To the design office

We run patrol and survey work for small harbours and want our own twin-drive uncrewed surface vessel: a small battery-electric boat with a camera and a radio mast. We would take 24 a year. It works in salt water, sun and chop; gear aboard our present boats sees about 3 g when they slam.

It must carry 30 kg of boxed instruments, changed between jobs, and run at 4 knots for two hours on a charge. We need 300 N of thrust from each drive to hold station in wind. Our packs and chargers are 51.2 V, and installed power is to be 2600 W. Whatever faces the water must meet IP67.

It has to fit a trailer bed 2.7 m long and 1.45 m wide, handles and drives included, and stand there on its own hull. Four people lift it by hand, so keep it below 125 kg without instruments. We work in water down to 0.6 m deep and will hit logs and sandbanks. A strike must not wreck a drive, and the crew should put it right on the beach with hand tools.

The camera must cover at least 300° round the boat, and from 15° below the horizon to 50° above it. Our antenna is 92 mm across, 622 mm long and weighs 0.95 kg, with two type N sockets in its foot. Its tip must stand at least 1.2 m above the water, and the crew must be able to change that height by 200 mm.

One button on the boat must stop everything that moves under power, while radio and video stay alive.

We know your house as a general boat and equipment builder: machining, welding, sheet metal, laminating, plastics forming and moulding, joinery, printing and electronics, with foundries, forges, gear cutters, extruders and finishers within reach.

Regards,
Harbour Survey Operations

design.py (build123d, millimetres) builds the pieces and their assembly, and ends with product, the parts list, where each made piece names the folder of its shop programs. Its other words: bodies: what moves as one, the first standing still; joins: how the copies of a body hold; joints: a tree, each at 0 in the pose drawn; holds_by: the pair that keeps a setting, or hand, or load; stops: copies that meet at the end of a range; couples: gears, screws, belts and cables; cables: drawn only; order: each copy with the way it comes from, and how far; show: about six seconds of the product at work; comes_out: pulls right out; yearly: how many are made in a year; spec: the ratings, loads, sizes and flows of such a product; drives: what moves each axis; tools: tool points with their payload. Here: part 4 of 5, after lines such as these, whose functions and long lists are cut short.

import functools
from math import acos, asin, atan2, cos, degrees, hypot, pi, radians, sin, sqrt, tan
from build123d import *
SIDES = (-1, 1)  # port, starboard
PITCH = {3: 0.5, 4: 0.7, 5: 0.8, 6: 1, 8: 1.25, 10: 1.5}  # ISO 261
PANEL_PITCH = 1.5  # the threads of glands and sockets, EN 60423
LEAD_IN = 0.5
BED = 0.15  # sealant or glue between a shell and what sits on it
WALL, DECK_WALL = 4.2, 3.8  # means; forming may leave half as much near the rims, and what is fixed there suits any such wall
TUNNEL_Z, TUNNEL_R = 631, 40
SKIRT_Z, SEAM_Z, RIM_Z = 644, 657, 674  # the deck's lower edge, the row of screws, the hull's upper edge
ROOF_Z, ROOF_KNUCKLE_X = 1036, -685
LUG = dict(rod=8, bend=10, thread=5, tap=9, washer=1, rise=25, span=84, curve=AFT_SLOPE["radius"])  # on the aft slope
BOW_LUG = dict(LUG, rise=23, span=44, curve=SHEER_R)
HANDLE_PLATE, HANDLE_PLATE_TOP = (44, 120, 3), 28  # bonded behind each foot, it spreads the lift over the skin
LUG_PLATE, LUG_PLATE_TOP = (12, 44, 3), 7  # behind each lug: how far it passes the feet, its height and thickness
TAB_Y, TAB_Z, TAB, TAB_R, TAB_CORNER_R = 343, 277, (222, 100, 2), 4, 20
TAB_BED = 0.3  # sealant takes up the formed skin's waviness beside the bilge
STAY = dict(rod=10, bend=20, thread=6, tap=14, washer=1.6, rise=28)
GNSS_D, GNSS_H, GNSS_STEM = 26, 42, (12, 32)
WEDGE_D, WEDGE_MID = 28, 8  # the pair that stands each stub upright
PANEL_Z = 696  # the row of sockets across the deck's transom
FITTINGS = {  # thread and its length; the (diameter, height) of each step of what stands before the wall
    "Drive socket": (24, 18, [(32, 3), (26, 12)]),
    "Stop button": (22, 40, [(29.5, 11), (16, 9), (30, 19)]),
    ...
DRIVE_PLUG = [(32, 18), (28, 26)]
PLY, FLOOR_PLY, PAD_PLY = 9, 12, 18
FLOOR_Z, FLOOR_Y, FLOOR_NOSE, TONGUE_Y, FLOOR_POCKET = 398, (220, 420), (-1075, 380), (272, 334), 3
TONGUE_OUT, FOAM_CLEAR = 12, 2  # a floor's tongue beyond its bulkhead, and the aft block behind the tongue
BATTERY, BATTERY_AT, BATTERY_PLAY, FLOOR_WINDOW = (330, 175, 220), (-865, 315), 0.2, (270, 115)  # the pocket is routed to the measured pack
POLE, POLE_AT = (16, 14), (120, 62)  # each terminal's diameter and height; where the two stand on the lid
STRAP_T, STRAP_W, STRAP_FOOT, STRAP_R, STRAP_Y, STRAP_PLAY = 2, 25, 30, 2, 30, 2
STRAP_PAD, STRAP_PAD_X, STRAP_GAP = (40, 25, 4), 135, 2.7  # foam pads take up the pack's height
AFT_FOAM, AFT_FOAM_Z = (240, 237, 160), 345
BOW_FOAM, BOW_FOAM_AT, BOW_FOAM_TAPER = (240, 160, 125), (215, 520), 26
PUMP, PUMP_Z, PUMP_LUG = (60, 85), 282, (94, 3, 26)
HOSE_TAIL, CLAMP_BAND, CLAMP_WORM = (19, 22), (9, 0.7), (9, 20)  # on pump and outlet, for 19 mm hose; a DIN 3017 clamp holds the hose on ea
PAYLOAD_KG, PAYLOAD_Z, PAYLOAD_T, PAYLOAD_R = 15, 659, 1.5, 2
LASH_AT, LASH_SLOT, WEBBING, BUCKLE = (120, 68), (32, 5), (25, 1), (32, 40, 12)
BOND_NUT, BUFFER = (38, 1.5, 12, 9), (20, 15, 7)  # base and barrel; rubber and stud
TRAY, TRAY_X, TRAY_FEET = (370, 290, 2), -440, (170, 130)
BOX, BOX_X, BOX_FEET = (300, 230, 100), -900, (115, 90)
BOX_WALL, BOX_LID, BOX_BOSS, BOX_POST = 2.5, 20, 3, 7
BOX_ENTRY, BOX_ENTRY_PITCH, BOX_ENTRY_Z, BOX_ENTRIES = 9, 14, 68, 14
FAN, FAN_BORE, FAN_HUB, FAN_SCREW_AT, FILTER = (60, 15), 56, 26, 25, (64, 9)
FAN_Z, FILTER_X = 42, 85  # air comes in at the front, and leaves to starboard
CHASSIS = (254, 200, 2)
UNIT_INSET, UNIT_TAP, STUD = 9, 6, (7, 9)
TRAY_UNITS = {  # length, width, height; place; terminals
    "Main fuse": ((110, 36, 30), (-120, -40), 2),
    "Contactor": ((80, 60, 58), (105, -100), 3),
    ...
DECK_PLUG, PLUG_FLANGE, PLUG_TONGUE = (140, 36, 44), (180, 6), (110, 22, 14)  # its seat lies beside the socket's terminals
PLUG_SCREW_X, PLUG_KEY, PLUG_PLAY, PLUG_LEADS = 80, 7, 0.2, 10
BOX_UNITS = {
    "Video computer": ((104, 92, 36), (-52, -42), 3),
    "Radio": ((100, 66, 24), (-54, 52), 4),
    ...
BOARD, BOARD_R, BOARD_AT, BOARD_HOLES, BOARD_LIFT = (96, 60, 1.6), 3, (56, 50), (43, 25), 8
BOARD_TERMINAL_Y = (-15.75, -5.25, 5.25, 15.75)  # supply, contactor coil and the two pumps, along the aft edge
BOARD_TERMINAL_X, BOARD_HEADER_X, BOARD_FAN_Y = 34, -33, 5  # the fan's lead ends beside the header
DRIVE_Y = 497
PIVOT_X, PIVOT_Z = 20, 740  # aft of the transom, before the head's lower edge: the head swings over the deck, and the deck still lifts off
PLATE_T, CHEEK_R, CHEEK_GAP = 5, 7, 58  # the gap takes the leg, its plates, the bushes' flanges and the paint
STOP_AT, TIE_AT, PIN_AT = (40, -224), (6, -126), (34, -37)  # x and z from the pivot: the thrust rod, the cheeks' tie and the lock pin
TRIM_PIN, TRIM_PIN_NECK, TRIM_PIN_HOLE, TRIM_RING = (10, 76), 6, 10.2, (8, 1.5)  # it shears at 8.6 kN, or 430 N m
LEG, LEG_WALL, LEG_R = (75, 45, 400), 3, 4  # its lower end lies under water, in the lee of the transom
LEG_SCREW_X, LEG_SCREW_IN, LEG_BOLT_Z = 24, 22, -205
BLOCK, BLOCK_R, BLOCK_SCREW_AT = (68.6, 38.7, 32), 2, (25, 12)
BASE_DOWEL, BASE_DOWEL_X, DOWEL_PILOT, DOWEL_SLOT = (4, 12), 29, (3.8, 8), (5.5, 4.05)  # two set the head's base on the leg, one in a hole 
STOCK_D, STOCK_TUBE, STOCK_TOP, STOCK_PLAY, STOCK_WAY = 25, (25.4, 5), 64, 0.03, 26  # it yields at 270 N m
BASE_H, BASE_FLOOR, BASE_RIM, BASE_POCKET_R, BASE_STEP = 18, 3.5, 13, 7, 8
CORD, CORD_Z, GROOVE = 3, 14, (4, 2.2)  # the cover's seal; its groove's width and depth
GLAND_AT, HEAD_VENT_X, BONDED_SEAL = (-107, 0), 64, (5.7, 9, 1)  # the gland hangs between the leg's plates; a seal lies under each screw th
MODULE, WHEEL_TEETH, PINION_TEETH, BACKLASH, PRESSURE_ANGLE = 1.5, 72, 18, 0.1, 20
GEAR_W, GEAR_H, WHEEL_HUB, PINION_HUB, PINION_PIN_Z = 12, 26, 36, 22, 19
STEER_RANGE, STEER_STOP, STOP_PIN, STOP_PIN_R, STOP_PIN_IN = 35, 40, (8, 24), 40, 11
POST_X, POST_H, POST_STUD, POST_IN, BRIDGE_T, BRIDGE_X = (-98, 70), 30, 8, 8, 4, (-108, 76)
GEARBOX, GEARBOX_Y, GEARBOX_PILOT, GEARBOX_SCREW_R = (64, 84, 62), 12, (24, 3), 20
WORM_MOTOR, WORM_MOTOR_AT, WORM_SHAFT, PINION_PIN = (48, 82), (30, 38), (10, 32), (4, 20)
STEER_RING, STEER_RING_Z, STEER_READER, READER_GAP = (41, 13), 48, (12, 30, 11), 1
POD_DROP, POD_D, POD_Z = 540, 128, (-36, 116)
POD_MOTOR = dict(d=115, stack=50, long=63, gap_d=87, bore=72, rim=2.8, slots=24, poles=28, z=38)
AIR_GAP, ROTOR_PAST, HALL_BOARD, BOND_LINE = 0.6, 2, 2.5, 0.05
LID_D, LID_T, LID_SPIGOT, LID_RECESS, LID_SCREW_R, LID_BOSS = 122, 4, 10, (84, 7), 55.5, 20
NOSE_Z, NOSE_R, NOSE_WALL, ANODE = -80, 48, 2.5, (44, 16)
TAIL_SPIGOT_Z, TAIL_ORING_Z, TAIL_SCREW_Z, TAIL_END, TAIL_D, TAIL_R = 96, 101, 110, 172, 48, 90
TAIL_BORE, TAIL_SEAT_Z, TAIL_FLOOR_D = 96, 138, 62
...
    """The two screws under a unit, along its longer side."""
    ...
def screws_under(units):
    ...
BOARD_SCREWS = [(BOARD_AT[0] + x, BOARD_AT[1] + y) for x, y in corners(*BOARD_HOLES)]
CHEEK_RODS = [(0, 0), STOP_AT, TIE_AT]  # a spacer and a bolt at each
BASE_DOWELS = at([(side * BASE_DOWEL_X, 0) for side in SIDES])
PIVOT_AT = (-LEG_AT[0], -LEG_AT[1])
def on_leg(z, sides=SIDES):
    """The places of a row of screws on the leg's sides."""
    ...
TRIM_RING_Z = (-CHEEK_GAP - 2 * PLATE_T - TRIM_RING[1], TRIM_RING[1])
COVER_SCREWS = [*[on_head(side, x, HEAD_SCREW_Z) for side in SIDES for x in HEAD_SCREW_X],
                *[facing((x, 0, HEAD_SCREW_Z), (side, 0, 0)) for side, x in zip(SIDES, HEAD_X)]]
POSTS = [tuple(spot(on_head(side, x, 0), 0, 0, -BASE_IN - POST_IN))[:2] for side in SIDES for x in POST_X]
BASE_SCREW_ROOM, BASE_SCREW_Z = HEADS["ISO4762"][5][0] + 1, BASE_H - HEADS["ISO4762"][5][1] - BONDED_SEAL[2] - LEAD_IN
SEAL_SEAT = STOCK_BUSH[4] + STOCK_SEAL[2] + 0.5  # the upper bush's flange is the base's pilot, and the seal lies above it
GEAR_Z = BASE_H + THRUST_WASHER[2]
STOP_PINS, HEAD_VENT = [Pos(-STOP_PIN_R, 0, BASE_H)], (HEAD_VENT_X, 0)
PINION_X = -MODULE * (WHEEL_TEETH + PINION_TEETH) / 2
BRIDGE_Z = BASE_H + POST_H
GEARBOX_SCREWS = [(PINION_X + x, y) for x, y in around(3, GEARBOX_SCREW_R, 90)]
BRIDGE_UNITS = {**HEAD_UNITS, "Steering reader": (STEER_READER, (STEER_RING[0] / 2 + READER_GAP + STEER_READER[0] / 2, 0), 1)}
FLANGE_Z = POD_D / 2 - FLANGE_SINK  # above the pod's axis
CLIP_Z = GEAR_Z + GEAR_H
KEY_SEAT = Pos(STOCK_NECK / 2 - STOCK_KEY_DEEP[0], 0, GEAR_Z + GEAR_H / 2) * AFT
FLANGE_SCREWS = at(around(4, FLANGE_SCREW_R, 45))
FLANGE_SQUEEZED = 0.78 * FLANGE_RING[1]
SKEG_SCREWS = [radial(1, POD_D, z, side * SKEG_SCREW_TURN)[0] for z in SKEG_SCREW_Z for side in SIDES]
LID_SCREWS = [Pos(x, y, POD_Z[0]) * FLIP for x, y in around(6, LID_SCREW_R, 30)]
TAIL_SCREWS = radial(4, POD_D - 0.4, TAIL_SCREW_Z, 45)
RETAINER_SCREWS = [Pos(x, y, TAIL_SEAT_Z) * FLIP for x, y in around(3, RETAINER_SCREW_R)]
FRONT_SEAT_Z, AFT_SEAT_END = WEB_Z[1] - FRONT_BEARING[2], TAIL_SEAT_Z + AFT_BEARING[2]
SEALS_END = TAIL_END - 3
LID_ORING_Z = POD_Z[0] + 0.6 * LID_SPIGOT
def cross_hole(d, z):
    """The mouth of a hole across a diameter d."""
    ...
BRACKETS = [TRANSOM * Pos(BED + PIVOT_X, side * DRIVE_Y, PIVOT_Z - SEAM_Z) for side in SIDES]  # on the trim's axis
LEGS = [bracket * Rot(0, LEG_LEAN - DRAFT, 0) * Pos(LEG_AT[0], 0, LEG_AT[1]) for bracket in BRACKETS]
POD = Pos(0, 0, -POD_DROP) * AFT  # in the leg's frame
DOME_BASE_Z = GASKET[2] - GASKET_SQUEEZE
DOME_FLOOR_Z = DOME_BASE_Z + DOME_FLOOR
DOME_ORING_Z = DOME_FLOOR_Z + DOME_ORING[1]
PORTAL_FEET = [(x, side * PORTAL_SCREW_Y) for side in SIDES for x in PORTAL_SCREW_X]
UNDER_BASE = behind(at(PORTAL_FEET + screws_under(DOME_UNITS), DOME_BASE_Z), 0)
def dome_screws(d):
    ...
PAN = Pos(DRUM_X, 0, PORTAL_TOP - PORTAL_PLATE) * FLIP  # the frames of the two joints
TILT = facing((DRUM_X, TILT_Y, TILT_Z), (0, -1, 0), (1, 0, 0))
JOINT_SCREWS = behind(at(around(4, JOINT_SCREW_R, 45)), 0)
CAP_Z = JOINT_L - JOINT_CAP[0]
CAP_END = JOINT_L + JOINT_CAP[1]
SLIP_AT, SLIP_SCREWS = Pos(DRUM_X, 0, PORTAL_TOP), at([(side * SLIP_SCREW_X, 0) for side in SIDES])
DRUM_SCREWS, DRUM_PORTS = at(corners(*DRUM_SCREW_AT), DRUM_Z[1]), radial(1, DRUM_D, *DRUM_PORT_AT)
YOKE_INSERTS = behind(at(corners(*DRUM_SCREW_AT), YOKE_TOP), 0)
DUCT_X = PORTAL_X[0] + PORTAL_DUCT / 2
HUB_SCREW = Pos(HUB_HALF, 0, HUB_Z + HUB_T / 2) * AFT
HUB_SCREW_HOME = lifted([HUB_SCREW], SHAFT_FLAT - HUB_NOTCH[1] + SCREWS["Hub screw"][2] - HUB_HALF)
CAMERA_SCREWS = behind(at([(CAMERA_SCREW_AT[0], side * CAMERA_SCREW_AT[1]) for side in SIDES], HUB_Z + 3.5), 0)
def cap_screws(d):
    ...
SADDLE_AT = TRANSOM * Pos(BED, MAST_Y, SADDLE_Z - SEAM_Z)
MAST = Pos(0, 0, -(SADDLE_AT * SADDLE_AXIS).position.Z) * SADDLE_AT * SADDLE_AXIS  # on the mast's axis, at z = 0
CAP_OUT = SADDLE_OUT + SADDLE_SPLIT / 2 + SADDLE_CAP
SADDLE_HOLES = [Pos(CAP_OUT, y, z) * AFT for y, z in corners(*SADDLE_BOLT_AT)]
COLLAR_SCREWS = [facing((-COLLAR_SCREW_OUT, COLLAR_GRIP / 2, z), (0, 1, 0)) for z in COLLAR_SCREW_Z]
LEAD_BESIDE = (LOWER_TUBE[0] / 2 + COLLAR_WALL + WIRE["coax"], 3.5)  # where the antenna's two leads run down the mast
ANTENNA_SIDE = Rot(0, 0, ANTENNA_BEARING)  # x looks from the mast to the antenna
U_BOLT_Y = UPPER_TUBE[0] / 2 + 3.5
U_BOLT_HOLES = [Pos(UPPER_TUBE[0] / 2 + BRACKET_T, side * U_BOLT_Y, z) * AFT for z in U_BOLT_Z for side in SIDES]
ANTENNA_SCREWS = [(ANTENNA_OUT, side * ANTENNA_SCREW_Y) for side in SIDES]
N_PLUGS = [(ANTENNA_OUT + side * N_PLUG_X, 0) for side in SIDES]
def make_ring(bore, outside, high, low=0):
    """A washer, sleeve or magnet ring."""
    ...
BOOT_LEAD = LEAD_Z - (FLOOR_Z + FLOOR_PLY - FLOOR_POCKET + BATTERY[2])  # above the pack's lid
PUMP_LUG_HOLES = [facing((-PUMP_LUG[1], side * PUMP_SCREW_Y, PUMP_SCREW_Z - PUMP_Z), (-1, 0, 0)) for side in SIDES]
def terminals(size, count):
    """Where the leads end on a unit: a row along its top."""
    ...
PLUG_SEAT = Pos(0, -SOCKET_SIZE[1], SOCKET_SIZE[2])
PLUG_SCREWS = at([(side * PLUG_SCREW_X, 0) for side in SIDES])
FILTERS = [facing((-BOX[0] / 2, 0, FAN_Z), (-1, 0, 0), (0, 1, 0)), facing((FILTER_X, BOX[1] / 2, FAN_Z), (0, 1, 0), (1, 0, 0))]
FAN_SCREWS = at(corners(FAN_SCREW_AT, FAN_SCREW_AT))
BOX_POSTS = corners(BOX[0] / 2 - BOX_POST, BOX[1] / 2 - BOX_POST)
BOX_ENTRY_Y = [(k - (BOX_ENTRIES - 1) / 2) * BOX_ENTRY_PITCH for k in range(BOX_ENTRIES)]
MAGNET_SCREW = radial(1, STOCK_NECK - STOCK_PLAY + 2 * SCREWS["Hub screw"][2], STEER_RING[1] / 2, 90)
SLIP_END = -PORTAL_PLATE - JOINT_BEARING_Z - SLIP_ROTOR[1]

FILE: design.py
def make_cable_tie():
    """Round the lower tube on z, and the two leads beside it."""
    (wide, thick), (far, apart) = TIE, LEAD_BESIDE
    big, small = LOWER_TUBE[0] / 2, apart + WIRE["coax"] / 2
    touch = Vector(1, 0).rotate(Axis.Z, degrees(acos((big - small) / far)))
    with BuildPart() as tie:
        for grow, mode in ((thick, Mode.ADD), (0, Mode.SUBTRACT)):
            a, b = touch * (big + grow), Vector(far, 0) + touch * (small + grow)
            with BuildSketch():
                Circle(big + grow)
                with Locations((far, 0)):
                    Circle(small + grow)
                Polygon((a.X, -a.Y), (b.X, -b.Y), (b.X, b.Y), (a.X, a.Y), align=None)
            extrude(amount=wide / 2, both=True, mode=mode)
        with Locations((-big - thick / 2 - TIE_HEAD[1] / 2, 0, 0)):
            Box(TIE_HEAD[1], TIE_HEAD[0], TIE_HEAD[2])
    return tie.part


def make_u_bolt():
    """Its flattened bow lies round the tube on z; its legs point along x."""
    wide, thick = U_BOLT_BAND
    with BuildPart() as bolt:
        add(make_ring(UPPER_TUBE[0], UPPER_TUBE[0] + 2 * thick, wide / 2, -wide / 2))
        split(bisect_by=Plane.YZ, keep=Keep.BOTTOM)
        with Locations(*[Pos(0, side * U_BOLT_Y, 0) * AFT for side in SIDES]):
            rod(6, -thick, U_BOLT_LEG)
    return bolt.part


# ---- Where each copy goes, in the order of assembly

PLACES, BODIES, JOINS = {}, {}, []
HERE, OUT, IN = [Pos()], (0, 0, 1), (0, 0, -1)
HANDS = {-1: "port", 1: "starboard"}


def latest(piece):
    return f"{piece}-{len(PLACES[piece])}"


def enter(piece, place, body="boat", join=None):
    """Lists one copy. A join is (word, piece), and is made with the last copy of that piece."""
    PLACES.setdefault(piece, []).append(place)
    BODIES.setdefault(body, []).append(latest(piece))
    if join:
        JOINS.append([latest(piece), latest(join[1]), join[0]])
    return latest(piece)


def step(names, source, travel):
    return {"put": names, "from": [round(v, 5) for v in Vector(source).normalized()], "travel": travel}


def fit(piece, places=HERE, travel=60, source=OUT, join=None, body="boat", frame=Pos()):
    """Lists copies, and gives the steps that bring each in from `source` in its own frame."""
    steps = {}
    for place in within([frame], places):
        move = step([], way(place, source), travel)
        steps.setdefault(tuple(move["from"]), move)["put"].append(enter(piece, place, body, join))
    return list(steps.values())


def group(name, steps, source, travel):
    """Built aside, then brought in as one."""
    return [{"group": name, "steps": steps}, step(["@" + name], source, travel)]


def wound(piece, place, body="boat", join=None):
    """An O-ring or sleeve that is stretched into its groove, or a tape that is laid on; "wound" stands for both."""
    return [{"put": [enter(piece, place, body, join)], "in_place": "wound"}]


def bearing(name, place, source, fixed, turning):
    """Both rings go in together; `fixed` and `turning` are their bodies."""
    return [step([enter(f"{name} outer ring", place, fixed), enter(f"{name} inner ring", place, turning)], way(place, source), 160)]


def join_last(word, *pairs):
    JOINS.extend([latest(a), latest(b), word] for a, b in pairs)


def panel(name, places, thick, **where):
    """A fitting through a wall, and its nut behind."""
    return [*fit(name, places, 70, **where), *fit(f"Panel nut M{FITTINGS[name][0]}", behind(places, thick), 50, **where)]


def bolted(bolt, places, grip, back="Washer", **where):
    """Bolts through a stack, with a washer at each end and a locking nut."""
    d = SCREWS[bolt][1]
    far, thick = behind(places, grip), (WASHERS if back == "Washer" else LARGE_WASHERS)[d][2]
    return [*fit(f"Washer M{d}", places, 30, **where), *fit(bolt, lifted(places, WASHERS[d][2]), SCREWS[bolt][2] + 15, **where),
            *fit(f"{back} M{d}", far, 30, **where), *fit(f"Nut M{d}", lifted(far, thick), 30, **where)]


def backed(feet):
    """The screws of the hull's handles, from inside, each on its bonded plate."""
    seats = [head_up(place) for place in behind(feet, WALL + BED)]
    return [*fit("Handle plate", seats, 20, join=("glue", "Hull")), *fit("Handle screw", lifted(seats, HANDLE_PLATE[2]), 25)]


def lugs(name, plate, sizes, places, shell, wall):
    """Short handles, each screwed from inside through a flat plate, whose ends touch the curved shell."""
    feet, half = within(places, handle_feet(sizes)), sizes["span"] / 2
    chord = wall + (half + LUG_PLATE[0]) ** 2 / 2 / sizes["curve"] + 2 * BOND_LINE
    under = chord + LUG_PLATE[2] - half ** 2 / 2 / sizes["curve"] + BED / 3
    seats = [place * Rot(0, 0, 180 * (way(place, (0, 1, 0)).Z < 0)) for place in behind(places, chord)]
    return [*fit("Washer M5", feet), *fit(name, places), *fit(plate, seats, 20, join=("glue", shell)), *fit("Lug screw", behind(feet, under), 25)]


UNIT_AT = {}  # the size, place and number of terminals of each unit that leads end on


def units(table, screw, thick, body="boat", frame=Pos()):
    """Units on a plate whose underside is z = 0, and their screws from below."""
    steps = []
    for name, (size, place, count) in table.items():
        steps += fit(name, at([place], thick), 100, body=body, frame=frame)
        UNIT_AT[body, name] = size, frame * Pos(*place, thick), count
    return steps + fit(screw, behind(at(screws_under(table)), 0), 20, body=body, frame=frame)


def frames():
    """Both bulkheads with the floors between them, and the stringers with their pads."""
    steps = fit("Aft bulkhead", [Pos(BULKHEAD_X[0], 0, 0) * Plane.YZ.location], join=("glue", "Hull"))
    for side, hand in HANDS.items():
        steps += fit(f"{hand.title()} floor", [Pos(0, 0, FLOOR_Z)], 60, (-1, 0, 0), ("glue", "Aft bulkhead"))
        steps += fit("Wood insert", at([(x, side * y) for x, y in INSERT_HOLES], FLOOR_Z + FLOOR_PLY), 20)
    steps += fit("Fore bulkhead", [Pos(BULKHEAD_X[1], 0, 0) * Plane.YZ.location], 60, IN, ("glue", "Hull"))
    join_last("glue", ("Port floor", "Fore bulkhead"), ("Starboard floor", "Fore bulkhead"))
    for side in SIDES:
        stringer = Pos(0, side * DRIVE_Y + PLY / 2, 0) * Plane.XZ.location
        steps += fit("Stringer", [stringer], 40, (1, 0, 0), ("glue", "Aft bulkhead"))  # the fillet along its sole is left out
        pad = TRANSOM * Pos(-PAD_IN if side > 0 else PAD_PLY - PAD_IN, 0, -SEAM_Z) * Rot(0, 0, 90 - 90 * side) * Plane.YZ.location
        steps.append(step([enter("Transom pad", pad, join=("glue", "Hull"))], (1, 0, 0), 40))
        join_last("glue", ("Stringer", "Transom pad"))
    return steps


PUMPS = [TRANSOM * Pos(-PAD_IN, side * PUMP_Y, PUMP_Z - SEAM_Z) for side in SIDES]
PUMP_TAILS = within(PUMPS, [Pos(-PUMP[0] / 2 - 1, 0, PUMP[1]) * Rot(0, 0, 90)])
OUTLET_TAILS = [head_up(place) for place in behind(HULL_FITTINGS["Bilge outlet"], FITTINGS["Bilge outlet"][1])]
BATTERIES = [Pos(BATTERY_AT[0], side * BATTERY_AT[1], FLOOR_Z + FLOOR_PLY - FLOOR_POCKET) for side in SIDES]
STRAPS = within(BATTERIES, at([(0, side * STRAP_Y) for side in SIDES], FLOOR_POCKET))
POLES = at([(POLE_AT[0], side * POLE_AT[1]) for side in SIDES], BATTERY[2])  # minus, plus
PAYLOADS = [Pos(PAYLOAD_X, side * BATTERY_AT[1], PAYLOAD_Z) for side in SIDES]
MOUNT_Z = TUNNEL_Z + WALL + BOND_LINE + BOND_NUT[3] + BUFFER[1]
TRAY_AT, BOX_AT = Pos(TRAY_X, 0, MOUNT_Z), Pos(BOX_X, 0, MOUNT_Z)
CHASSIS_AT = BOX_AT * Pos(0, 0, BOX_WALL + BOX_BOSS)
BOARD_PLACE = CHASSIS_AT * Pos(*BOARD_AT, CHASSIS[2] + BOARD_LIFT)
MOUNTS = within([TRAY_AT], at(corners(*TRAY_FEET), -BUFFER[1])) + within([BOX_AT], at(corners(*BOX_FEET), -BUFFER[1]))


def hull_steps():
    steps = [*fit("Hull"), *lugs("Bow lug", "Bow plate", BOW_LUG, BOW_LUGS, "Hull", WALL), *group("frames", frames(), OUT, 480)]
    for n, side in enumerate(SIDES, 1):
        foam = Pos(BULKHEAD_X[0] + PLY + TONGUE_OUT + FOAM_CLEAR + AFT_FOAM[0] / 2, side * (DRIVE_Y - PLY / 2 - AFT_FOAM[1] / 2), AFT_FOAM_Z + AFT_FOAM[2] / 2)
        steps += fit("Aft foam", [foam], 400)
        JOINS.append([latest("Aft foam"), f"Stringer-{n}", "glue"])
        foam = Pos(BULKHEAD_X[1] - BOW_FOAM[0] / 2, side * BOW_FOAM_AT[0], BOW_FOAM_AT[1]) * Rot(90 - 90 * side, 0, 0)
        steps += fit("Bow foam", [foam], 300, (0, 0, side), ("glue", "Fore bulkhead"))
    steps += [*fit("Rivet nut", lifted(HULL_NUTS, NUT_PROUD), 30, join=("crimp", "Hull")), *fit("Spare screw", lifted(SPARES, NUT_PROUD), 30)]
    for name, places in HULL_FITTINGS.items():
        steps += panel(name, places, WALL + BED)
    steps += [*fit("Trim tab", TABS, 60, (1, 0, 0)), *bolted("Tab bolt", within(TABS, TAB_BOLTS), TAB[2] + TAB_BED + WALL + BED, "Large washer"),
              *fit("Bilge pump", PUMPS, 450), *fit("Pump screw", within(PUMPS, PUMP_LUG_HOLES), 40), *fit("Hose clamp", PUMP_TAILS + OUTLET_TAILS, 30)]
    for tab in TABS:
        on_tab, inside = functools.partial(fit, frame=tab), behind([STAY_SEAT], TAB_BED + PAD_IN)
        steps += [*on_tab("Large washer M6", [STAY_SEAT, *inside], 30), *on_tab("Stay", HERE, 60, (1, 0, 1)),
                  *on_tab("Stay screw", lifted(inside, STAY["washer"]), 50), *on_tab("Tab screw", behind([STAY_FOOT], TAB[2]), 30)]
    steps += [*fit("Large washer M6", HULL_FEET), *fit("Handle", HANDLES), *backed(HULL_FEET)]
    for bracket in BRACKETS:
        for side, name in zip(SIDES, ("Cheek", "Opposite cheek")):
            steps += fit(name, [Pos(-PIVOT_X, side * CHEEK_GAP / 2, 0) * Rot(-side * 90, 0, 0)], 120, (1, 0, 0), frame=bracket)
    steps += bolted("Cheek bolt", lifted(TRANSOM_BOLTS, BED + PLATE_T), BED + PLATE_T + PAD_IN, "Large washer")
    steps += [*fit("Saddle", [SADDLE_AT], 80, (1, 0, 0)), *fit("Lower tube", [MAST], 200, join=("clamp", "Saddle")), *fit("Saddle cap", [SADDLE_AT], 60, (1, 0, 0))]
    join_last("clamp", ("Saddle cap", "Lower tube"))
    steps += bolted("Saddle bolt", within([SADDLE_AT], SADDLE_HOLES), CAP_OUT + BED + PAD_IN, "Large washer")
    return steps


def power_steps():
    steps = []
    for pack in BATTERIES:
        steps += [*fit("Battery", [pack], 330), *fit("Battery pad", at(corners(STRAP_PAD_X, STRAP_Y), BATTERY[2]), 100, join=("glue", "Battery"), frame=pack),
                  *fit("Terminal boot", POLES, 30, join=("press", "Battery"), frame=pack)]
    steps += [*fit("Battery strap", STRAPS, 330), *fit("Strap screw", within(STRAPS, at(STRAP_HOLES, STRAP_T)), 330)]
    for tray in PAYLOADS:
        steps += [*fit("Payload tray", [tray], 100), *bolted("Payload bolt", PAYLOAD_BOLTS, PAYLOAD_T + BED + PLY, "Large washer", frame=tray),
                  {"put": [enter("Lashing", tray * Pos(side * LASH_AT[0], 0, 0), join=("tie", "Payload tray")) for side in SIDES], "in_place": "threaded"}]
    steps += [*fit("Bonding nut", lifted(MOUNTS, -BOND_NUT[3]), 110, join=("glue", "Hull")), *fit("Rubber mount", MOUNTS, 100)]
    steps += group("power tray", [*fit("Power tray", [TRAY_AT]), *units(TRAY_UNITS, "Tray screw", TRAY[2], frame=TRAY_AT)], OUT, 100)
    steps += fit("Mount screw", at(corners(*TRAY_FEET), TRAY[2]), 100, frame=TRAY_AT)
    on_chassis = functools.partial(fit, frame=CHASSIS_AT)
    chassis = [*on_chassis("Chassis"), *units(BOX_UNITS, "Chassis screw", CHASSIS[2], frame=CHASSIS_AT),
               *on_chassis("Board standoff", at(BOARD_SCREWS, CHASSIS[2])), *on_chassis("Board screw", behind(at(BOARD_SCREWS), 0), 20),
               *fit("Safety board", [BOARD_PLACE]), *on_chassis("Board screw", at(BOARD_SCREWS, CHASSIS[2] + BOARD_LIFT + BOARD[2]))]
    on_box, (inlet, outlet) = functools.partial(fit, frame=BOX_AT), behind(FILTERS, BOX_WALL)
    box = [*on_box("Box base"), *on_box("Filter", FILTERS, 20), *on_box("Fan", [inlet], 30), *on_box("Fan screw", within([inlet], lifted(FAN_SCREWS, FAN[1])), 40),
           *on_box("Filter screw", within([outlet], FAN_SCREWS), 20)]
    return steps + [*group("box", box, OUT, 100), *group("chassis", chassis, OUT, 100), *on_chassis("Box screw", at(corners(*BOX_FEET), CHASSIS[2]), 100)]


DECK_PLUG_AT = TRAY_AT * Pos(*TRAY_UNITS["Deck socket"][1], TRAY[2]) * PLUG_SEAT


def closing_steps():
    """While the deck hangs above the hull, its plug goes in, its antenna and Ethernet leads are plugged into the box, and the box is shut."""
    return [*fit("Deck plug", [DECK_PLUG_AT]), *fit("Plug screw", lifted(PLUG_SCREWS, PLUG_FLANGE[1]), 50, frame=DECK_PLUG_AT),
            *fit("Box lid", [BOX_AT]), *fit("Lid screw", at(BOX_POSTS, BOX[2]), frame=BOX_AT)]


def joint_steps(name, frame, fixed, turning):
    """A gimbal joint, from its back to its output."""
    still, moving = (functools.partial(fit, body=body, frame=frame) for body in (fixed, turning))
    steps = [*still("Joint housing"), *bearing("Joint bearing", frame * Pos(0, 0, JOINT_BEARING_Z), OUT, fixed, turning)]
    join_last("press", ("Joint bearing outer ring", "Joint housing"))
    steps += [step([enter("Joint stator", frame, fixed, ("glue", "Joint housing")), enter("Joint winding", frame, fixed)], way(frame), 60)]
    steps += group(f"{name} shaft", [*moving("Joint shaft"), *moving("Joint rotor", HERE, 60, IN, ("glue", "Joint shaft"))], way(frame), 60)
    join_last("press", ("Joint bearing inner ring", "Joint shaft"))
    steps += group(f"{name} cap", [*still("Joint cap"), *bearing("Joint bearing", frame * Pos(0, 0, CAP_Z), IN, fixed, turning)], way(frame), 40)
    join_last("press", ("Joint bearing inner ring", "Joint shaft"))
    steps += still("Cap screw", cap_screws(JOINT_D), 20)
    steps += moving("Joint magnet", [Pos(0, 0, CAP_END + LEAD_IN)], 30, join=("glue", "Joint shaft"))
    return steps + still("Joint reader", [READER_AT], 30, join=("glue", "Joint cap"))


READER_AT = Pos(JOINT_RING[0] / 2 + READER_GAP + JOINT_READER[0] / 2, 0, CAP_END)


def dome_steps():
    pan, tilt, on_roof = DOME * PAN, DOME * TILT, functools.partial(fit, frame=DOME)
    panning, tilting = functools.partial(fit, body="yoke", frame=pan), functools.partial(fit, body="camera", frame=tilt)
    pan_joint = joint_steps("pan", pan, "boat", "yoke")
    tilt_joint = joint_steps("tilt", tilt, "yoke", "camera")
    camera = [*tilting("Cradle"), *tilting("Insert M3", [HUB_SCREW], 20, join=("press", "Cradle")), *tilting("Camera"), *tilting("Camera screw", CAMERA_SCREWS, 20)]
    tilt_joint += [*group("camera", camera, way(tilt), 20), *tilting("Hub screw", HUB_SCREW_HOME, 30)]
    yoke = [*panning("Yoke"), *panning("Insert M3", [HUB_SCREW, *YOKE_INSERTS], 20, join=("press", "Yoke")), *group("tilt joint", tilt_joint, way(tilt), 90),
            *fit("Joint screw", lifted(JOINT_SCREWS, ARM_T), 20, body="yoke", frame=tilt)]
    pan_joint += [*group("yoke", yoke, way(pan), 20), *panning("Hub screw", HUB_SCREW_HOME, 30)]
    on_drum = functools.partial(fit, body="yoke", frame=DOME * Pos(DRUM_X, 0, 0))
    pan_joint += [*on_drum("Camera drum", HERE, 230), *on_drum("Cap screw", DRUM_SCREWS, 30), *on_drum("Drum plug", DRUM_PORTS, 20, join=("press", "Camera drum"))]
    portal = [*on_roof("Portal"), *on_roof("Insert M4", behind(at(PORTAL_FEET, DOME_FLOOR_Z), 0), 20, join=("press", "Portal")), *group("gimbal", pan_joint, (-1, 0, 0), 130),
              *fit("Joint screw", lifted(JOINT_SCREWS, PORTAL_PLATE), 20, frame=pan)]
    top = DOME * SLIP_AT
    portal += [*fit("Insert M3", SLIP_SCREWS, 20, join=("press", "Portal"), frame=top), step([enter("Slip ring", top), enter("Slip ring rotor", top, "yoke")], OUT, 30),
               *fit("Cap screw", lifted(SLIP_SCREWS, SLIP_EARS[2]), 40, frame=top)]
    JOINS.append([latest("Slip ring rotor"), "Joint shaft-1", "glue"])
    steps = [*on_roof("Dome base"), *panel("Cable gland", behind([Pos(0, 0, DOME_BASE_Z)], 0), DOME_FLOOR, frame=DOME),
             *units(DOME_UNITS, "Controller screw", DOME_FLOOR, frame=DOME * Pos(0, 0, DOME_BASE_Z)),
             *on_roof("Desiccant", [Pos(*DESICCANT_AT, DOME_FLOOR_Z)], join=("glue", "Dome base")),
             *group("portal", portal, OUT, 60), *on_roof("Portal screw", UNDER_BASE[:len(PORTAL_FEET)], 20)]
    return steps + [*wound("Dome O-ring", DOME * Pos(0, 0, DOME_ORING_Z)), *on_roof("Dome", HERE, 250), *on_roof("Dome ring", HERE, 300),
                    *on_roof("Dome screw", dome_screws(DOME_RING[0]), 30)]


def deck_steps():
    steps = [*fit("Deck"), *lugs("Lug", "Lug plate", LUG, AFT_LUGS, "Deck", DECK_WALL)]
    for stub, slope, wedge in zip(STUBS, STUB_SLOPES, ("Aft wedge", "Fore wedge")):
        under = stub * Pos(0, 0, -(DECK_WALL + BED) / cos(radians(slope))) * Rot(0, 180, 0)
        steps += [*fit(wedge, [stub]), *fit("Satellite antenna", lifted([stub], WEDGE_MID)), *fit(wedge, [under]), *fit("Panel nut M12", lifted([under], WEDGE_MID))]
    for name, places in DECK_FITTINGS.items():
        steps += panel(name, places, DECK_WALL + BED)
    steps += [*fit("Dome gasket", [DOME]), *group("dome", dome_steps(), OUT, 60), *fit("Backing ring", lifted([DOME], -DECK_WALL - BED - BACKING_T), 60, IN)]
    return steps + fit("Dome bolt", behind(DOME_BOLTS, DECK_WALL + BED + BACKING_T), 30, frame=DOME)


def pod_steps(hand, leg):
    frame, pod, shaft = leg * POD, f"{hand} pod", f"{hand} propeller"
    still, turning = (functools.partial(fit, body=body, frame=frame) for body in (pod, shaft))
    upright = functools.partial(fit, body=pod, frame=leg * Pos(0, 0, -POD_DROP))
    aft = way(frame)
    rotor = [*turning("Propeller shaft"), *turning("Rotor hub", HERE, 130, IN), *turning("Pod rotor", HERE, 100, IN, ("glue", "Rotor hub")),
             *turning("Hub pin", lifted(cross_hole(HUB_PIN[1], HUB_PIN_Z), -HUB_PIN[1]), 50, join=("press", "Propeller shaft")),
             *still("Retainer", [Pos(0, 0, TAIL_SEAT_Z - RETAINER[2])], 120), *bearing("Aft bearing", frame * Pos(0, 0, TAIL_SEAT_Z), OUT, pod, shaft),
             *turning("Circlip", [Pos(0, 0, AFT_SEAT_END)], 110, join=("snap", "Propeller shaft"))]
    seal = SEALS_END - SHAFT_SEAL[2]
    tail = [*still("Pod tail"), *still("Shaft seal", [Pos(0, 0, seal)], 90, IN, ("press", "Pod tail")),
            *still("Shaft seal", [Pos(0, 0, seal - SEAL_SPACE - SHAFT_SEAL[2])], 90, IN, ("press", "Pod tail")), *wound("Tail O-ring", frame * Pos(0, 0, TAIL_ORING_Z), pod),
            *group(f"{hand} rotor", rotor, -aft, 160), *still("Retainer screw", lifted(RETAINER_SCREWS, RETAINER[2]), 130)]
    steps = [*still("Pod body"), *bearing("Front bearing", frame * Pos(0, 0, FRONT_SEAT_Z), OUT, pod, shaft),
             step([enter("Pod stator", frame, pod, ("glue", "Pod body")), enter("Pod winding", frame, pod)], aft, 110),
             *group(f"{hand} tail", tail, aft, 120), *still("Tail screw", TAIL_SCREWS, 30)]
    join_last("press", ("Aft bearing inner ring", "Propeller shaft"), ("Front bearing inner ring", "Propeller shaft"))
    stock = [*fit("Stock", [leg], body=pod), *upright("Stock flange", [Pos(0, 0, FLANGE_Z)], 30, IN, ("weld", "Stock")),
             *upright("Flange O-ring", [Pos(0, 0, FLANGE_Z + FLANGE_SQUEEZED / 2)], 20, IN)]
    steps += [*group(f"{hand} stock", stock, way(leg), 30), *upright("Flange screw", lifted(FLANGE_SCREWS, FLANGE_Z + FLANGE_T), 30)]
    steps += group(f"{hand} lid", [*still("Pod lid"), *wound("Lid O-ring", frame * Pos(0, 0, LID_ORING_Z), pod)], -aft, 30)
    nose = Pos(0, 0, NOSE_Z) * FLIP
    steps += [*still("Pod lid screw", lifted(LID_SCREWS, LID_T), 30), *still("Nose", HERE, 60, IN), *still("Anode", [nose], 30),
              *still("Anode screw", lifted([nose], ANODE[1] / 2), 30)]
    return steps + [*upright("Skeg", HERE, 30, IN), *still("Skeg screw", lifted(SKEG_SCREWS, SKEG_FOOT[3]), 30), *upright("Fairing", HERE, 600)]


PINION_AT = Pos(PINION_X, 0, 0) * Rot(0, 0, 180 / PINION_TEETH)  # a gap faces the wheel's tooth
GEARMOTOR_AT = Pos(PINION_X, 0, BRIDGE_Z + BRIDGE_T)

def drive_steps(hand, leg):
    body, pod, pinion = f"{hand} leg", f"{hand} pod", f"{hand} pinion"
    still, steered, geared = functools.partial(fit, body=body, frame=leg), functools.partial(fit, body=pod, frame=leg), functools.partial(fit, body=pinion, frame=leg * PINION_AT)
    up, steps = way(leg), still("Leg")
    for end in (Pos(0, 0, -LEG[2]) * FLIP, Pos()):
        steps += [*still("Leg block", [end]), *still("Stock bush", [end], 30, join=("press", "Leg block"))]
    for side in SIDES:
        plate = Pos(0, side * (LEG[1] + PLATE_T) / 2 + PLATE_T / 2, 0) * Plane.XZ.location
        bush = facing((PIVOT_AT[0], side * (LEG[1] / 2 + PLATE_T), PIVOT_AT[1]), (0, side, 0))
        steps += [*still("Leg plate", [plate], 30, (0, 0, -side)), *still("Trim bush", [bush], 20, join=("press", "Leg plate"))]
    steps += [*still("Leg screw", lifted(on_leg(-LEG_SCREW_IN), PLATE_T), 30), *still("Block screw", on_leg(LEG_SCREW_IN - LEG[2]), 30),
              *bolted("Leg bolt", lifted(on_leg(LEG_BOLT_Z, [1]), PLATE_T), LEG[1] + 2 * PLATE_T, body=body, frame=leg),
              *still("Base dowel", lifted(BASE_DOWELS, -BASE_DOWEL[1] / 2), 20, join=("press", "Leg block"))]
    base = [*still("Head base"), *still("Stock seal", [Pos(0, 0, SEAL_SEAT) * FLIP], 20, join=("press", "Head base")),
            *still("Stop pin", lifted(STOP_PINS, -STOP_PIN_IN), 30, join=("press", "Head base")), *still("Pinion bush", [Pos(PINION_X, 0, BASE_H)], 20, join=("press", "Head base")),
            *panel("Vent", behind(at([HEAD_VENT]), 0), BASE_FLOOR, body=body, frame=leg),
            *panel("Cable gland", behind(at([GLAND_AT]), 0), BASE_FLOOR, body=body, frame=leg), *wound("Cover cord", leg * Pos(0, 0, CORD_Z), body)]
    steps += [*group(f"{hand} base", base, up, 40), *still("Bonded seal", at(corners(*BLOCK_SCREW_AT), BASE_SCREW_Z), 20),
              *still("Base screw", at(corners(*BLOCK_SCREW_AT), BASE_SCREW_Z + BONDED_SEAL[2]), 40)]
    steps += [*group(f"{hand} pod", pod_steps(hand, leg), -up, LEG[2] + STOCK_TOP + 30), *still("Thrust washer", [Pos(0, 0, BASE_H)]), *steered("Stock key", [KEY_SEAT], 20),
              *steered("Wheel", [Pos(0, 0, GEAR_Z)]), *steered("Stock circlip", [Pos(0, 0, CLIP_Z)], 30, join=("snap", "Stock"))]
    steps += [*steered("Steering magnet", [Pos(0, 0, STEER_RING_Z)], 30), *steered("Hub screw", within([Pos(0, 0, STEER_RING_Z)], MAGNET_SCREW), 20),
              *steered("Lead bush", [Pos(0, 0, STOCK_TOP)], 20, join=("press", "Stock")), *still("Post", at(POSTS, BASE_H), 30)]
    bridge = [*still("Bridge", [Pos(0, 0, BRIDGE_Z)]), *units(BRIDGE_UNITS, "Driver screw", BRIDGE_T, body, leg * Pos(0, 0, BRIDGE_Z)),
              step([enter("Gearmotor case", leg * GEARMOTOR_AT, body), enter("Gearmotor shaft", leg * PINION_AT * Pos(0, 0, BRIDGE_Z + BRIDGE_T), pinion)], up, 60),
              *still("Gearbox screw", behind(at(GEARBOX_SCREWS, BRIDGE_Z), 0), 50), *geared("Pinion", [Pos(0, 0, GEAR_Z)], 40, IN),
              *geared("Pinion pin", lifted(radial(1, PINION_PIN[1], GEAR_Z + PINION_PIN_Z), -PINION_PIN[1]), 25, join=("press", "Pinion"))]
    steps += [*group(f"{hand} bridge", bridge, up, 60), *still("Bridge screw", at(POSTS, BRIDGE_Z + BRIDGE_T), 90)]
    return steps + [*still("Head cover", HERE, 140), *still("Cover screw", COVER_SCREWS, 20)]


def hanging_steps(side, bracket, leg):
    """A drive goes between its cheeks; the propeller comes last."""
    hand = HANDS[side]
    pivot, *ties, pin = (bracket * facing((x, side * (CHEEK_GAP / 2 + PLATE_T), z), (0, side, 0), (1, 0, 0)) for x, z in (*CHEEK_RODS, PIN_AT))
    lock = [*fit("Trim pin", [pin], body=f"{hand} pin"), *[move for z in TRIM_RING_Z for move in wound("Trim O-ring", pin * Pos(0, 0, z), f"{hand} pin")],
            *fit("Lock knob", lifted([pin], TRIM_PIN_NECK), 30, body=f"{hand} pin")]
    drive = drive_steps(hand, leg) + fit("Spacer", lifted([pivot], -PLATE_T - CHEEK_GAP), 80)
    rods = [*fit("Spacer", lifted(ties, -PLATE_T - CHEEK_GAP), 130, (1, 0, 0)), *bolted("Pivot bolt", ties, CHEEK_GAP + 2 * PLATE_T)]
    turning = functools.partial(fit, body=f"{hand} propeller", frame=leg * POD)
    # The drive pin is a push fit that the propeller's slot shuts in
    return [*rods, *group(f"{hand} drive", drive, (1, 0, 0), 300), *bolted("Pivot bolt", [pivot], CHEEK_GAP + 2 * PLATE_T), *group(f"{hand} pin", lock, way(pin), 100),
            *turning("Drive pin", lifted(cross_hole(DRIVE_PIN[1], DRIVE_PIN_Z), -DRIVE_PIN[1]), 50, join=("press", "Propeller shaft")),
            *turning(f"{hand.title()} propeller", HERE, 80), *turning("Large washer M10", [Pos(0, 0, PROP_Z[1])], 30),
            *turning("Nut M10", [Pos(0, 0, PROP_Z[1] + LARGE_WASHERS[10][2])], 30)]


PLUGS = lifted(DECK_FITTINGS["Drive socket"], FITTINGS["Drive socket"][2][0][1])


def mast_steps():
    frame = MAST * ANTENNA_SIDE
    top = functools.partial(fit, body="mast", frame=frame)
    steps = [*fit("Collar", [frame], 80, join=("clamp", "Lower tube")), *top("Upper tube", HERE, 600), *bolted("Collar screw", COLLAR_SCREWS, COLLAR_GRIP, frame=frame),
             *wound("Collar sleeve", frame, join=("press", "Collar"))]
    antenna = [*top("Antenna bracket"), *top("Antenna"), *top("Antenna screw", behind(at(ANTENNA_SCREWS, ANTENNA_Z), BRACKET_T), 50)]
    steps += [*group("antenna", antenna, way(MAST * ANTENNA_SIDE, (1, 0, 0)), 40), *top("U-bolt", [Pos(0, 0, z) for z in U_BOLT_Z], 60, (-1, 0, 0), ("clamp", "Upper tube"))]
    return steps + [*top("Washer M6", U_BOLT_HOLES, 15), *top("Nut M6", lifted(U_BOLT_HOLES, WASHERS[6][2]), 15),
                    *top("Tube plug", [Pos(0, 0, UPPER_TOP)], 20, join=("press", "Upper tube")),
                    {"put": [enter("Cable tie", MAST * ANTENNA_SIDE * Pos(0, 0, z), join=("tie", "Lower tube")) for z in TIE_Z], "in_place": "tied"}]


ORDER = [*hull_steps(), *power_steps(), *wound("Seam strip", Pos(), join=("glue", "Hull")), *closing_steps(), *group("deck", deck_steps(), OUT, 560),
         *fit("Seam screw", SEAM, 30), *[move for hung in zip(SIDES, BRACKETS, LEGS) for move in hanging_steps(*hung)], *fit("Drive plug", PLUGS, 30), *mast_steps()]


# ---- Cables

def cable(kind, colour, *marks):
    """Corners joined by straights and bends; a body's name among them holds for the corners after it."""
    body, corners_, d = "boat", [], WIRE[kind]
    for mark in marks:
        if isinstance(mark, str):
            body = mark
        else:
            corners_.append((body, Vector(mark)))
    runs = [(b[1] - a[1]).normalized() for a, b in zip(corners_, corners_[1:])]
    through = [(*corners_[0], runs[0])]
    for (body, corner), u, v in zip(corners_[1:], runs, runs[1:]):
        reach = BEND * d * tan(radians(u.get_angle(v)) / 2)
        through += [(body, corner - u * reach, u), (body, corner + v * reach, v)][reach < 0.1:]
    through.append((*corners_[-1], runs[-1]))
    return {"d": d, "finish": f"{colour} rubber", "through": [[body, [round(c, 2) for c in p], [round(c, 4) for c in u]] for body, p, u in through]}


def stud(name, k, body="boat"):
    size, place, count = UNIT_AT[body, name]
    return spot(place, *terminals(size, count)[k], size[2] + STUD[1])


def level(point, z):
    return Vector(point.X, point.Y, z)


def hop(a, b, z):
    """Up from one terminal, across at height z, and down to another."""
    return a, level(a, z), level(b, z), b


def to_socket(name, n, z, offset=(0, 0)):
    """From height z down to the back of a fitting in the deck's transom."""
    thread, length, steps = FITTINGS[name]
    end = spot(DECK_FITTINGS[name][n], *offset, steps[0][1] if name == "Isolator" else -length)
    return (DROP_X - offset[0] * 2, end.Y, z), (DROP_X - offset[0] * 2, end.Y, end.Z), end


def bight(start, z, toward=1):
    """Up into the house, across, and down to height z."""
    return hop(start, level(start + Vector(0, toward * BIGHT_W), z), z + BIGHT)


def from_plug(k, z):
    """From one of the deck plug's outlets to height z."""
    return bight(spot(DECK_PLUG_AT, (k - (PLUG_LEADS - 1) / 2) * 0.9 * DECK_PLUG[0] / PLUG_LEADS, 0, DECK_PLUG[2]), z)


def plug_to_socket(k, name, n, z, offset=(0, 0)):
    return *from_plug(k, z), *to_socket(name, n, z, offset)


def board_pad(k=None):
    return spot(BOARD_PLACE, *((BOARD_HEADER_X, 0) if k is None else (BOARD_TERMINAL_X, BOARD_TERMINAL_Y[k])), BOARD[2])


def from_box(start, entry, z=None):
    """From a terminal in the box through one of its entries, and up over the beam to height z."""
    mouth = spot(BOX_AT, BOX[0] / 2 - 6 * BOX_WALL, BOX_ENTRY_Y[entry], BOX_ENTRY_Z)
    return start, level(start, mouth.Z), mouth, *([(PART_X - 50, mouth.Y, mouth.Z), (PART_X, mouth.Y, z)] if z else [])


def box_to_deck(start, entry, z):
    *out, over = from_box(start, entry, z)
    return *out, over, *bight(Vector(over) + Vector(BIGHT_W / 2, 0), z)


def box_to_tray(start, entry, end, z):
    return *from_box(start, entry, z), level(end, z), end


def from_pole(pole, end, z):
    """Out of a boot, through the aft bulkhead, and up to height z."""
    start = spot(pole, 0, 0, BOOT_LEAD)
    turn = Vector(BULKHEAD_X[0] + PLY + BEND * WIRE["16 mm2"] + 5, start.Y, start.Z)
    return start, turn, level(turn, z), level(end, z), end


def to_dome(k, end, z):
    """Up through the dome's gland, whose three-hole insert is left off."""
    (x, y), over = around(3, 2.6, 180)[k], ROOF_Z + 50
    gland = Vector(DOME_X + x, y, z)
    return gland, level(gland, over), level(end, over), end


def hull_cables():
    fuse, contactor, block, bar, v24, v12, v5, charge, service, ways24, ways12, deck = (functools.partial(stud, name) for name in TRAY_UNITS)
    computer, radio, pilot, switch, receiver = (functools.partial(stud, name) for name in BOX_UNITS)
    leads = [cable("25 mm2", "red", *hop(fuse(1), deck(9), 736)), cable("25 mm2", "red", *hop(deck(13), contactor(0), 764)),
             cable("25 mm2", "red", *hop(contactor(2), block(2), 770)), cable("25 mm2", "black", *hop(bar(2), deck(7), 750)),
             cable("10 mm2", "red", *hop(fuse(1), charge(0), 730)), cable("10 mm2", "red", *hop(charge(1), deck(8), 764)),
             cable("10 mm2", "red", *hop(contactor(0), service(1), 752)),
             cable("2.5 mm2", "red", *hop(service(0), v12(1), 720)), cable("2.5 mm2", "black", *hop(bar(3), v12(2), 716)), cable("twin", "grey", *hop(v12(0), ways12(5), 720)),
             cable("2.5 mm2", "red", *hop(block(3), v24(2), 716)), cable("2.5 mm2", "black", *hop(bar(4), v24(1), 716)), cable("twin", "grey", *hop(v24(0), ways24(3), 734)),
             *[cable("twin", "grey", *hop(ways24(k), deck(4 + k), z)) for k, z in enumerate((758, 718, 722))],
             cable("data", "grey", *hop(ways12(3), deck(3), 764)), cable("twin", "grey", *hop(ways12(4), v5(0), 728)),
             cable("data", "grey", *box_to_tray(computer(2), 3, ways12(0), 740)), cable("data", "grey", *box_to_tray(radio(0), 7, ways12(1), 746)),
             cable("twin", "grey", *box_to_tray(board_pad(0), 8, ways12(2), 734)), cable("data", "grey", *box_to_tray(pilot(5), 2, v5(1), 774)),
             cable("three-core", "yellow", *box_to_tray(board_pad(1), 10, deck(2), 752)), cable("twin", "yellow", *hop(deck(12), contactor(1), 776)),
             cable("data", "violet", *hop(bar(5), deck(1), 740))]
    for n, (pack, pump) in enumerate(zip(BATTERIES, PUMPS)):
        top, spout, outlet = spot(pump, PUMP_LEAD_X, 0, PUMP[1]), PUMP_TAILS[n], OUTLET_TAILS[n]
        plus, minus, feed, bus, lane = ((732, 742, 732, 752, 788), (754, 726, 726, 726, 738))[n]
        leads += [cable("16 mm2", "red", *from_pole(pack * POLES[1], fuse(0), plus)), cable("16 mm2", "black", *from_pole(pack * POLES[0], bar(n), minus)),
                  cable("10 mm2", "red", *hop(block(n), deck(10 + n), feed)), cable("data", "violet", *box_to_tray(pilot(4 - n), 1 - n, deck(1 - n), bus)),
                  cable("twin", "brown", *from_box(board_pad(2 + n), 11 + n, lane), (DROP_X - 40, top.Y * 1.08, lane), (DROP_X - 40, top.Y * 1.08, SADDLE_Z), level(top, FLOOR_Z + 40), top),
                  cable("hose", "white", spout.position, spot(spout, 0, 0, 2 * HOSE_TAIL[1]), spot(outlet, 0, 0, PUMP_Y - abs(outlet.position.Y)), outlet.position)]
    fan = spot(BOX_AT, BOX_WALL + FAN[1] / 2 - BOX[0] / 2, 0, FAN_Z + FAN[0] / 2)
    links = [(radio(0), switch(0), 714), (computer(0), switch(1), 726), (radio(1), switch(2), 712), (pilot(0), switch(3), 722),
             (pilot(2), receiver(0), 720), (pilot(1), board_pad(), 718)]
    return [*leads, cable("data", "grey", *hop(spot(BOARD_PLACE, BOARD_HEADER_X, BOARD_FAN_Y, BOARD[2]), fan, 746)), *[cable("thin", "grey", *hop(*link)) for link in links]]


def deck_cables():
    """Wired on the bench and tied up under the deck; they end in the deck's plug, or in plugs of their own at the box."""
    radio, switch, receiver, injector = (functools.partial(stud, name) for name in ("Radio", "Network switch", "Satellite receiver", "Camera injector"))
    aft_stem, fore_stem = (spot(stub, 0, 0, WEDGE_MID - GNSS_STEM[1]) for stub in STUBS)
    turn, aside = spot(BOX_AT, BOX[0] / 2 + BOX_LID, BOX_ENTRY_Y[5], BOX_ENTRY_Z), -BOX[1] / 2 - 2 * BOX_LID
    gimbal, camera, network, aft, fore = 762, 758, 760, 728, 750
    leads = [cable("data", "grey", *from_plug(0, gimbal), *to_dome(0, stud("Gimbal controller", 0), gimbal)),
             cable("thin", "grey", *from_plug(1, camera), *to_dome(1, injector(0), camera)),
             cable("data", "blue", *box_to_deck(switch(4), 6, network), *to_dome(2, injector(1), network)),
             cable("thin", "black", *box_to_deck(receiver(2), 4, aft), level(aft_stem, aft), aft_stem),
             cable("thin", "black", *from_box(receiver(1), 5), *bight(turn, fore, -1), (turn.X, aside, fore), (BULKHEAD_X[1], aside, fore), level(fore_stem, fore), fore_stem),
             cable("25 mm2", "red", *plug_to_socket(6, "Isolator", 0, 816, (0, -9))), cable("25 mm2", "red", *plug_to_socket(7, "Isolator", 0, 804, (0, 9))),
             cable("drive power", "red", *plug_to_socket(5, "Charge socket", 0, 826)), cable("twin", "yellow", *plug_to_socket(4, "Stop button", 0, 818))]
    for n, (power, signal, coax) in enumerate(((776, 768, 782), (792, 768, 780))):
        leads += [cable("drive power", "black", *plug_to_socket(2 + 6 * n, "Drive socket", n, power, (5, 0))),
                  cable("drive signal", "violet", *plug_to_socket(3 + 6 * n, "Drive socket", n, signal, (-6, 0))),
                  cable("coax", "black", *box_to_deck(radio(2 + n), 9 + 4 * n, coax), *to_socket("Coax socket", n, coax))]
    return leads


def drive_cables(side, leg, plug):
    hand = HANDS[side]
    body, here = f"{hand} leg", functools.partial(spot, leg)
    controller, driver, reader = (lambda k, name=name: spot(leg.inverse(), *stud(name, k, body)) for name in BRIDGE_UNITS)
    start, gland = spot(plug, 0, 0, sum(h for _, h in DRIVE_PLUG)), Vector(*GLAND_AT, -GLAND_DROP)
    loop = gland + Vector(DRIVE_LOOP[0], -side * DRIVE_LOOP[1], 0)
    leads = [cable("hybrid", "black", start, start + Vector(DRIVE_LOOP[2], 0, 0), body, *[here(*p) for p in (loop, *hop(gland, controller(1), 185))]),
             cable("data", "violet", body, *[here(*p) for p in hop(controller(1), driver(0), 150)])]
    gearbox = Vector(PINION_X, 0, BRIDGE_Z + BRIDGE_T + GEARBOX[2])
    for kind, a, b, z in (("data", driver(3), controller(0), 141), ("data", driver(1), gearbox, 130), ("thin", driver(2), reader(0), 172)):
        leads.append(cable(kind, "grey", body, *[here(*p) for p in hop(a, b, z)]))
    pod, face = functools.partial(spot, leg * POD), POD_MOTOR["z"] - (POD_MOTOR["long"] - POD_MOTOR["stack"]) / 2 - HALL_BOARD
    for k, (x, y) in enumerate(corners(2.4, 2.4)):
        kind, colour = ("6 mm2", ("red", "yellow", "blue")[k]) if k < 3 else ("thin", "grey")
        high, out = 32 - x, y / abs(y) * (32 + x)
        leads.append(cable(kind, colour, body, *[here(*p) for p in hop(controller(2 + k), Vector(x, y, STOCK_TOP + 30), 142 + 6 * k)[:3]], f"{hand} pod", here(x, y, STOCK_TOP),
                           pod(-high, y, x), pod(-high, out, x), pod(-high, out, face)))
    return leads


GLAND_DROP = sum(h for _, h in FITTINGS["Cable gland"][2]) + BEND * WIRE["hybrid"]


def gimbal_cables():
    """Five leads pass under the drum's rim and climb the portal's duct; three end on the slip ring, and go on from its rotor through the pan shaft."""
    here, axis, leads = functools.partial(spot, DOME), functools.partial(spot, DOME * Pos(DRUM_X, 0, 0)), []
    winding, reader = JOINT_MOTOR["d"] / 2 - JOINT_MOTOR["rim"], READER_AT.position + Vector(JOINT_READER[0] / 2, 0, JOINT_READER[2] / 2)
    ends, floor = [(winding, 0, JOINT_LEAD[1]), tuple(reader)], DOME_FLOOR_Z + WIRE["gimbal"]
    for k, lane in enumerate(LEAD_LANES):
        start = spot(DOME.inverse(), *(stud("Gimbal controller", 4 - k) if k < 4 else stud("Camera injector", 2)))
        riser = Vector(DUCT_X, lane, floor)
        marks = [*hop(start, Vector(DUCT_X / 2, lane, floor), 45), riser]
        if k < 2:
            end, over, neck = spot(PAN, *ends[k]), DRUM_Z[1] + 11 - 3 * k, Vector(DRUM_X + DRUM_NECK / 2 - 6 + 3 * k, 0)
            marks += [level(riser, over), level(neck, over), level(neck, end.Z), end]
        else:
            x, y = around(3, 1.6)[k - 2]
            top, low = PORTAL_TOP + 7 + 3 * (k - 1), ARM_HOLE_Z
            marks += [level(riser, top), (DRUM_X + SLIP_RING[0] / 2, 0, top)]
            onward = ["yoke", axis(x, y, PORTAL_TOP + SLIP_END), axis(x, y, low)]
            if k == 4:
                bow = TILT_Y + ARM_T + 9
                onward += [axis(0, bow, low), axis(0, bow, TILT_Z), "camera", here(*spot(TILT, 0, 0, HUB_Z + HUB_T + 1))]
            else:
                end = spot(TILT, *ends[k == 2])
                onward += [axis(JOINT_D * 0.75, end.Y, low), axis(JOINT_D * 0.75, end.Y, TILT_Z), here(*end)]
            leads.append(cable("gimbal", "white", *onward))
        leads.append(cable("gimbal", "white", *[here(*p) for p in marks]))
    return leads


def mast_cables():
    """The drip loop under each socket pays out as the mast is raised."""
    here, leads = functools.partial(spot, MAST * ANTENNA_SIDE), []
    beside, apart = LEAD_BESIDE
    for n, (side, (x, _)) in enumerate(zip(SIDES, N_PLUGS)):
        end = spot(DECK_FITTINGS["Coax socket"][n], 0, 0, sum(h for _, h in FITTINGS["Coax socket"][2]))
        foot, out = here(beside, -side * apart, 790 + 10 * side), end + Vector(30, 0, 0)
        loop, low = out + Vector(2 * BEND * WIRE["coax"] + 2, 0, 0), PANEL_Z - 0.6 * MAST_TRAVEL[1]
        leads.append(cable("coax", "black", "mast", here(x, 0, ANTENNA_Z - N_PLUG[1]), here(x, 0, 1290 - 10 * side), here(beside, -side * apart, 1220), "boat", foot,
                           foot + Vector(0, 60, 0), level(loop, foot.Z - 20), level(loop, low), level(out, low), out, end))
    return leads


# ---- The list of pieces

ALU, CAST, SHEET, STEEL, GEAR_STEEL = "aluminium 6061-T6", "aluminium A356", "aluminium 5052-H32", "stainless steel 316", "alloy steel 42CrMo4"
SHELL, BLACK, BRIGHT, BLACK_NYLON = "#deded9 plastic", "black paint", "aluminium", "#1c1c1e plastic"
MADE = {
    ("ASA", SHELL): ["Hull", "Deck"],
    ("acrylic", "clear"): ["Dome"],
    ("plywood", "plywood"): ["Transom pad", "Stringer", "Aft bulkhead", "Fore bulkhead", "Port floor", "Starboard floor"],
    ("foam", "#e6dfb0 plastic"): ["Aft foam", "Bow foam"],
    ("rubber EPDM", "black rubber"): ["Dome gasket"],
    (STEEL, "stainless steel"): ["Handle", "Lug", "Bow lug", "Spacer", "Stock", "Stock flange", "Propeller shaft", "Retainer"],
    (GEAR_STEEL, "blackened steel"): ["Pinion", "Wheel"],
    ("acetal (POM)", BLACK_NYLON): ["Trim pin"],
    (CAST, BLACK): ["Port propeller", "Starboard propeller"],
    (SHEET, BRIGHT): ["Battery strap", "Power tray", "Chassis", "Bridge", "Backing ring", "Antenna bracket", "Handle plate", "Lug plate", "Bow plate", "Payload tray",
                      "Trim tab", "Stay"],
    (SHEET, BLACK): ["Cheek", "Opposite cheek", "Leg plate"],
    (ALU, BLACK): ["Leg", "Pod body", "Pod tail"],
    (ALU, "black anodised aluminium"): ["Leg block", "Head base", "Pod lid", "Joint housing", "Joint cap"],
    (ALU, BRIGHT): ["Rotor hub", "Joint shaft", "Dome base", "Lower tube", "Upper tube"],
    ("PA12", BLACK): ["Head cover"],
    ("PA12", BLACK_NYLON): ["Fairing", "Skeg", "Nose", "Dome ring", "Yoke", "Cradle", "Saddle", "Saddle cap", "Aft wedge", "Fore wedge"],
    ("PA12", "#4c4e4a plastic"): ["Portal"],
    ("PA12", "#e4e0d4 plastic"): ["Camera drum"],
    ("PA12", "#c8402e plastic"): ["Collar"],
    ("FR4", "green plastic"): ["Safety board"],
}


def thread(male, d, places, deep, pitch=None):
    """Threads that run from each place against its z."""
    return [{"male": male, "d": d, "pitch": pitch or PITCH[d], "from": list(p.position), "to": list(spot(p, 0, 0, -deep))} for p in places]


def bought(name, material, finish, grams, *threads):
    return {"bought": name, "material": material, "finish": finish, "grams": grams, **({"threads": sum(threads, [])} if threads else {})}


def standard(name, finish="stainless steel"):
    return {"bought": name, "material": "stainless steel 316", "finish": finish} if finish == "stainless steel" else {"bought": name, "finish": finish}


def fitting(name, sold_as, material, finish, grams, *threads):
    d, length, _ = FITTINGS[name]
    return bought(sold_as, material, finish, grams, thread(True, d, HERE, length, PANEL_PITCH), *threads)


def unit(name, sold_as, finish, grams, *threads):
    size = ALL_UNITS[name][0]
    return bought(sold_as, "aluminium and plastic", finish, grams, thread(False, 4, behind(at(unit_screws(size)), 0), UNIT_TAP + 2), *threads)
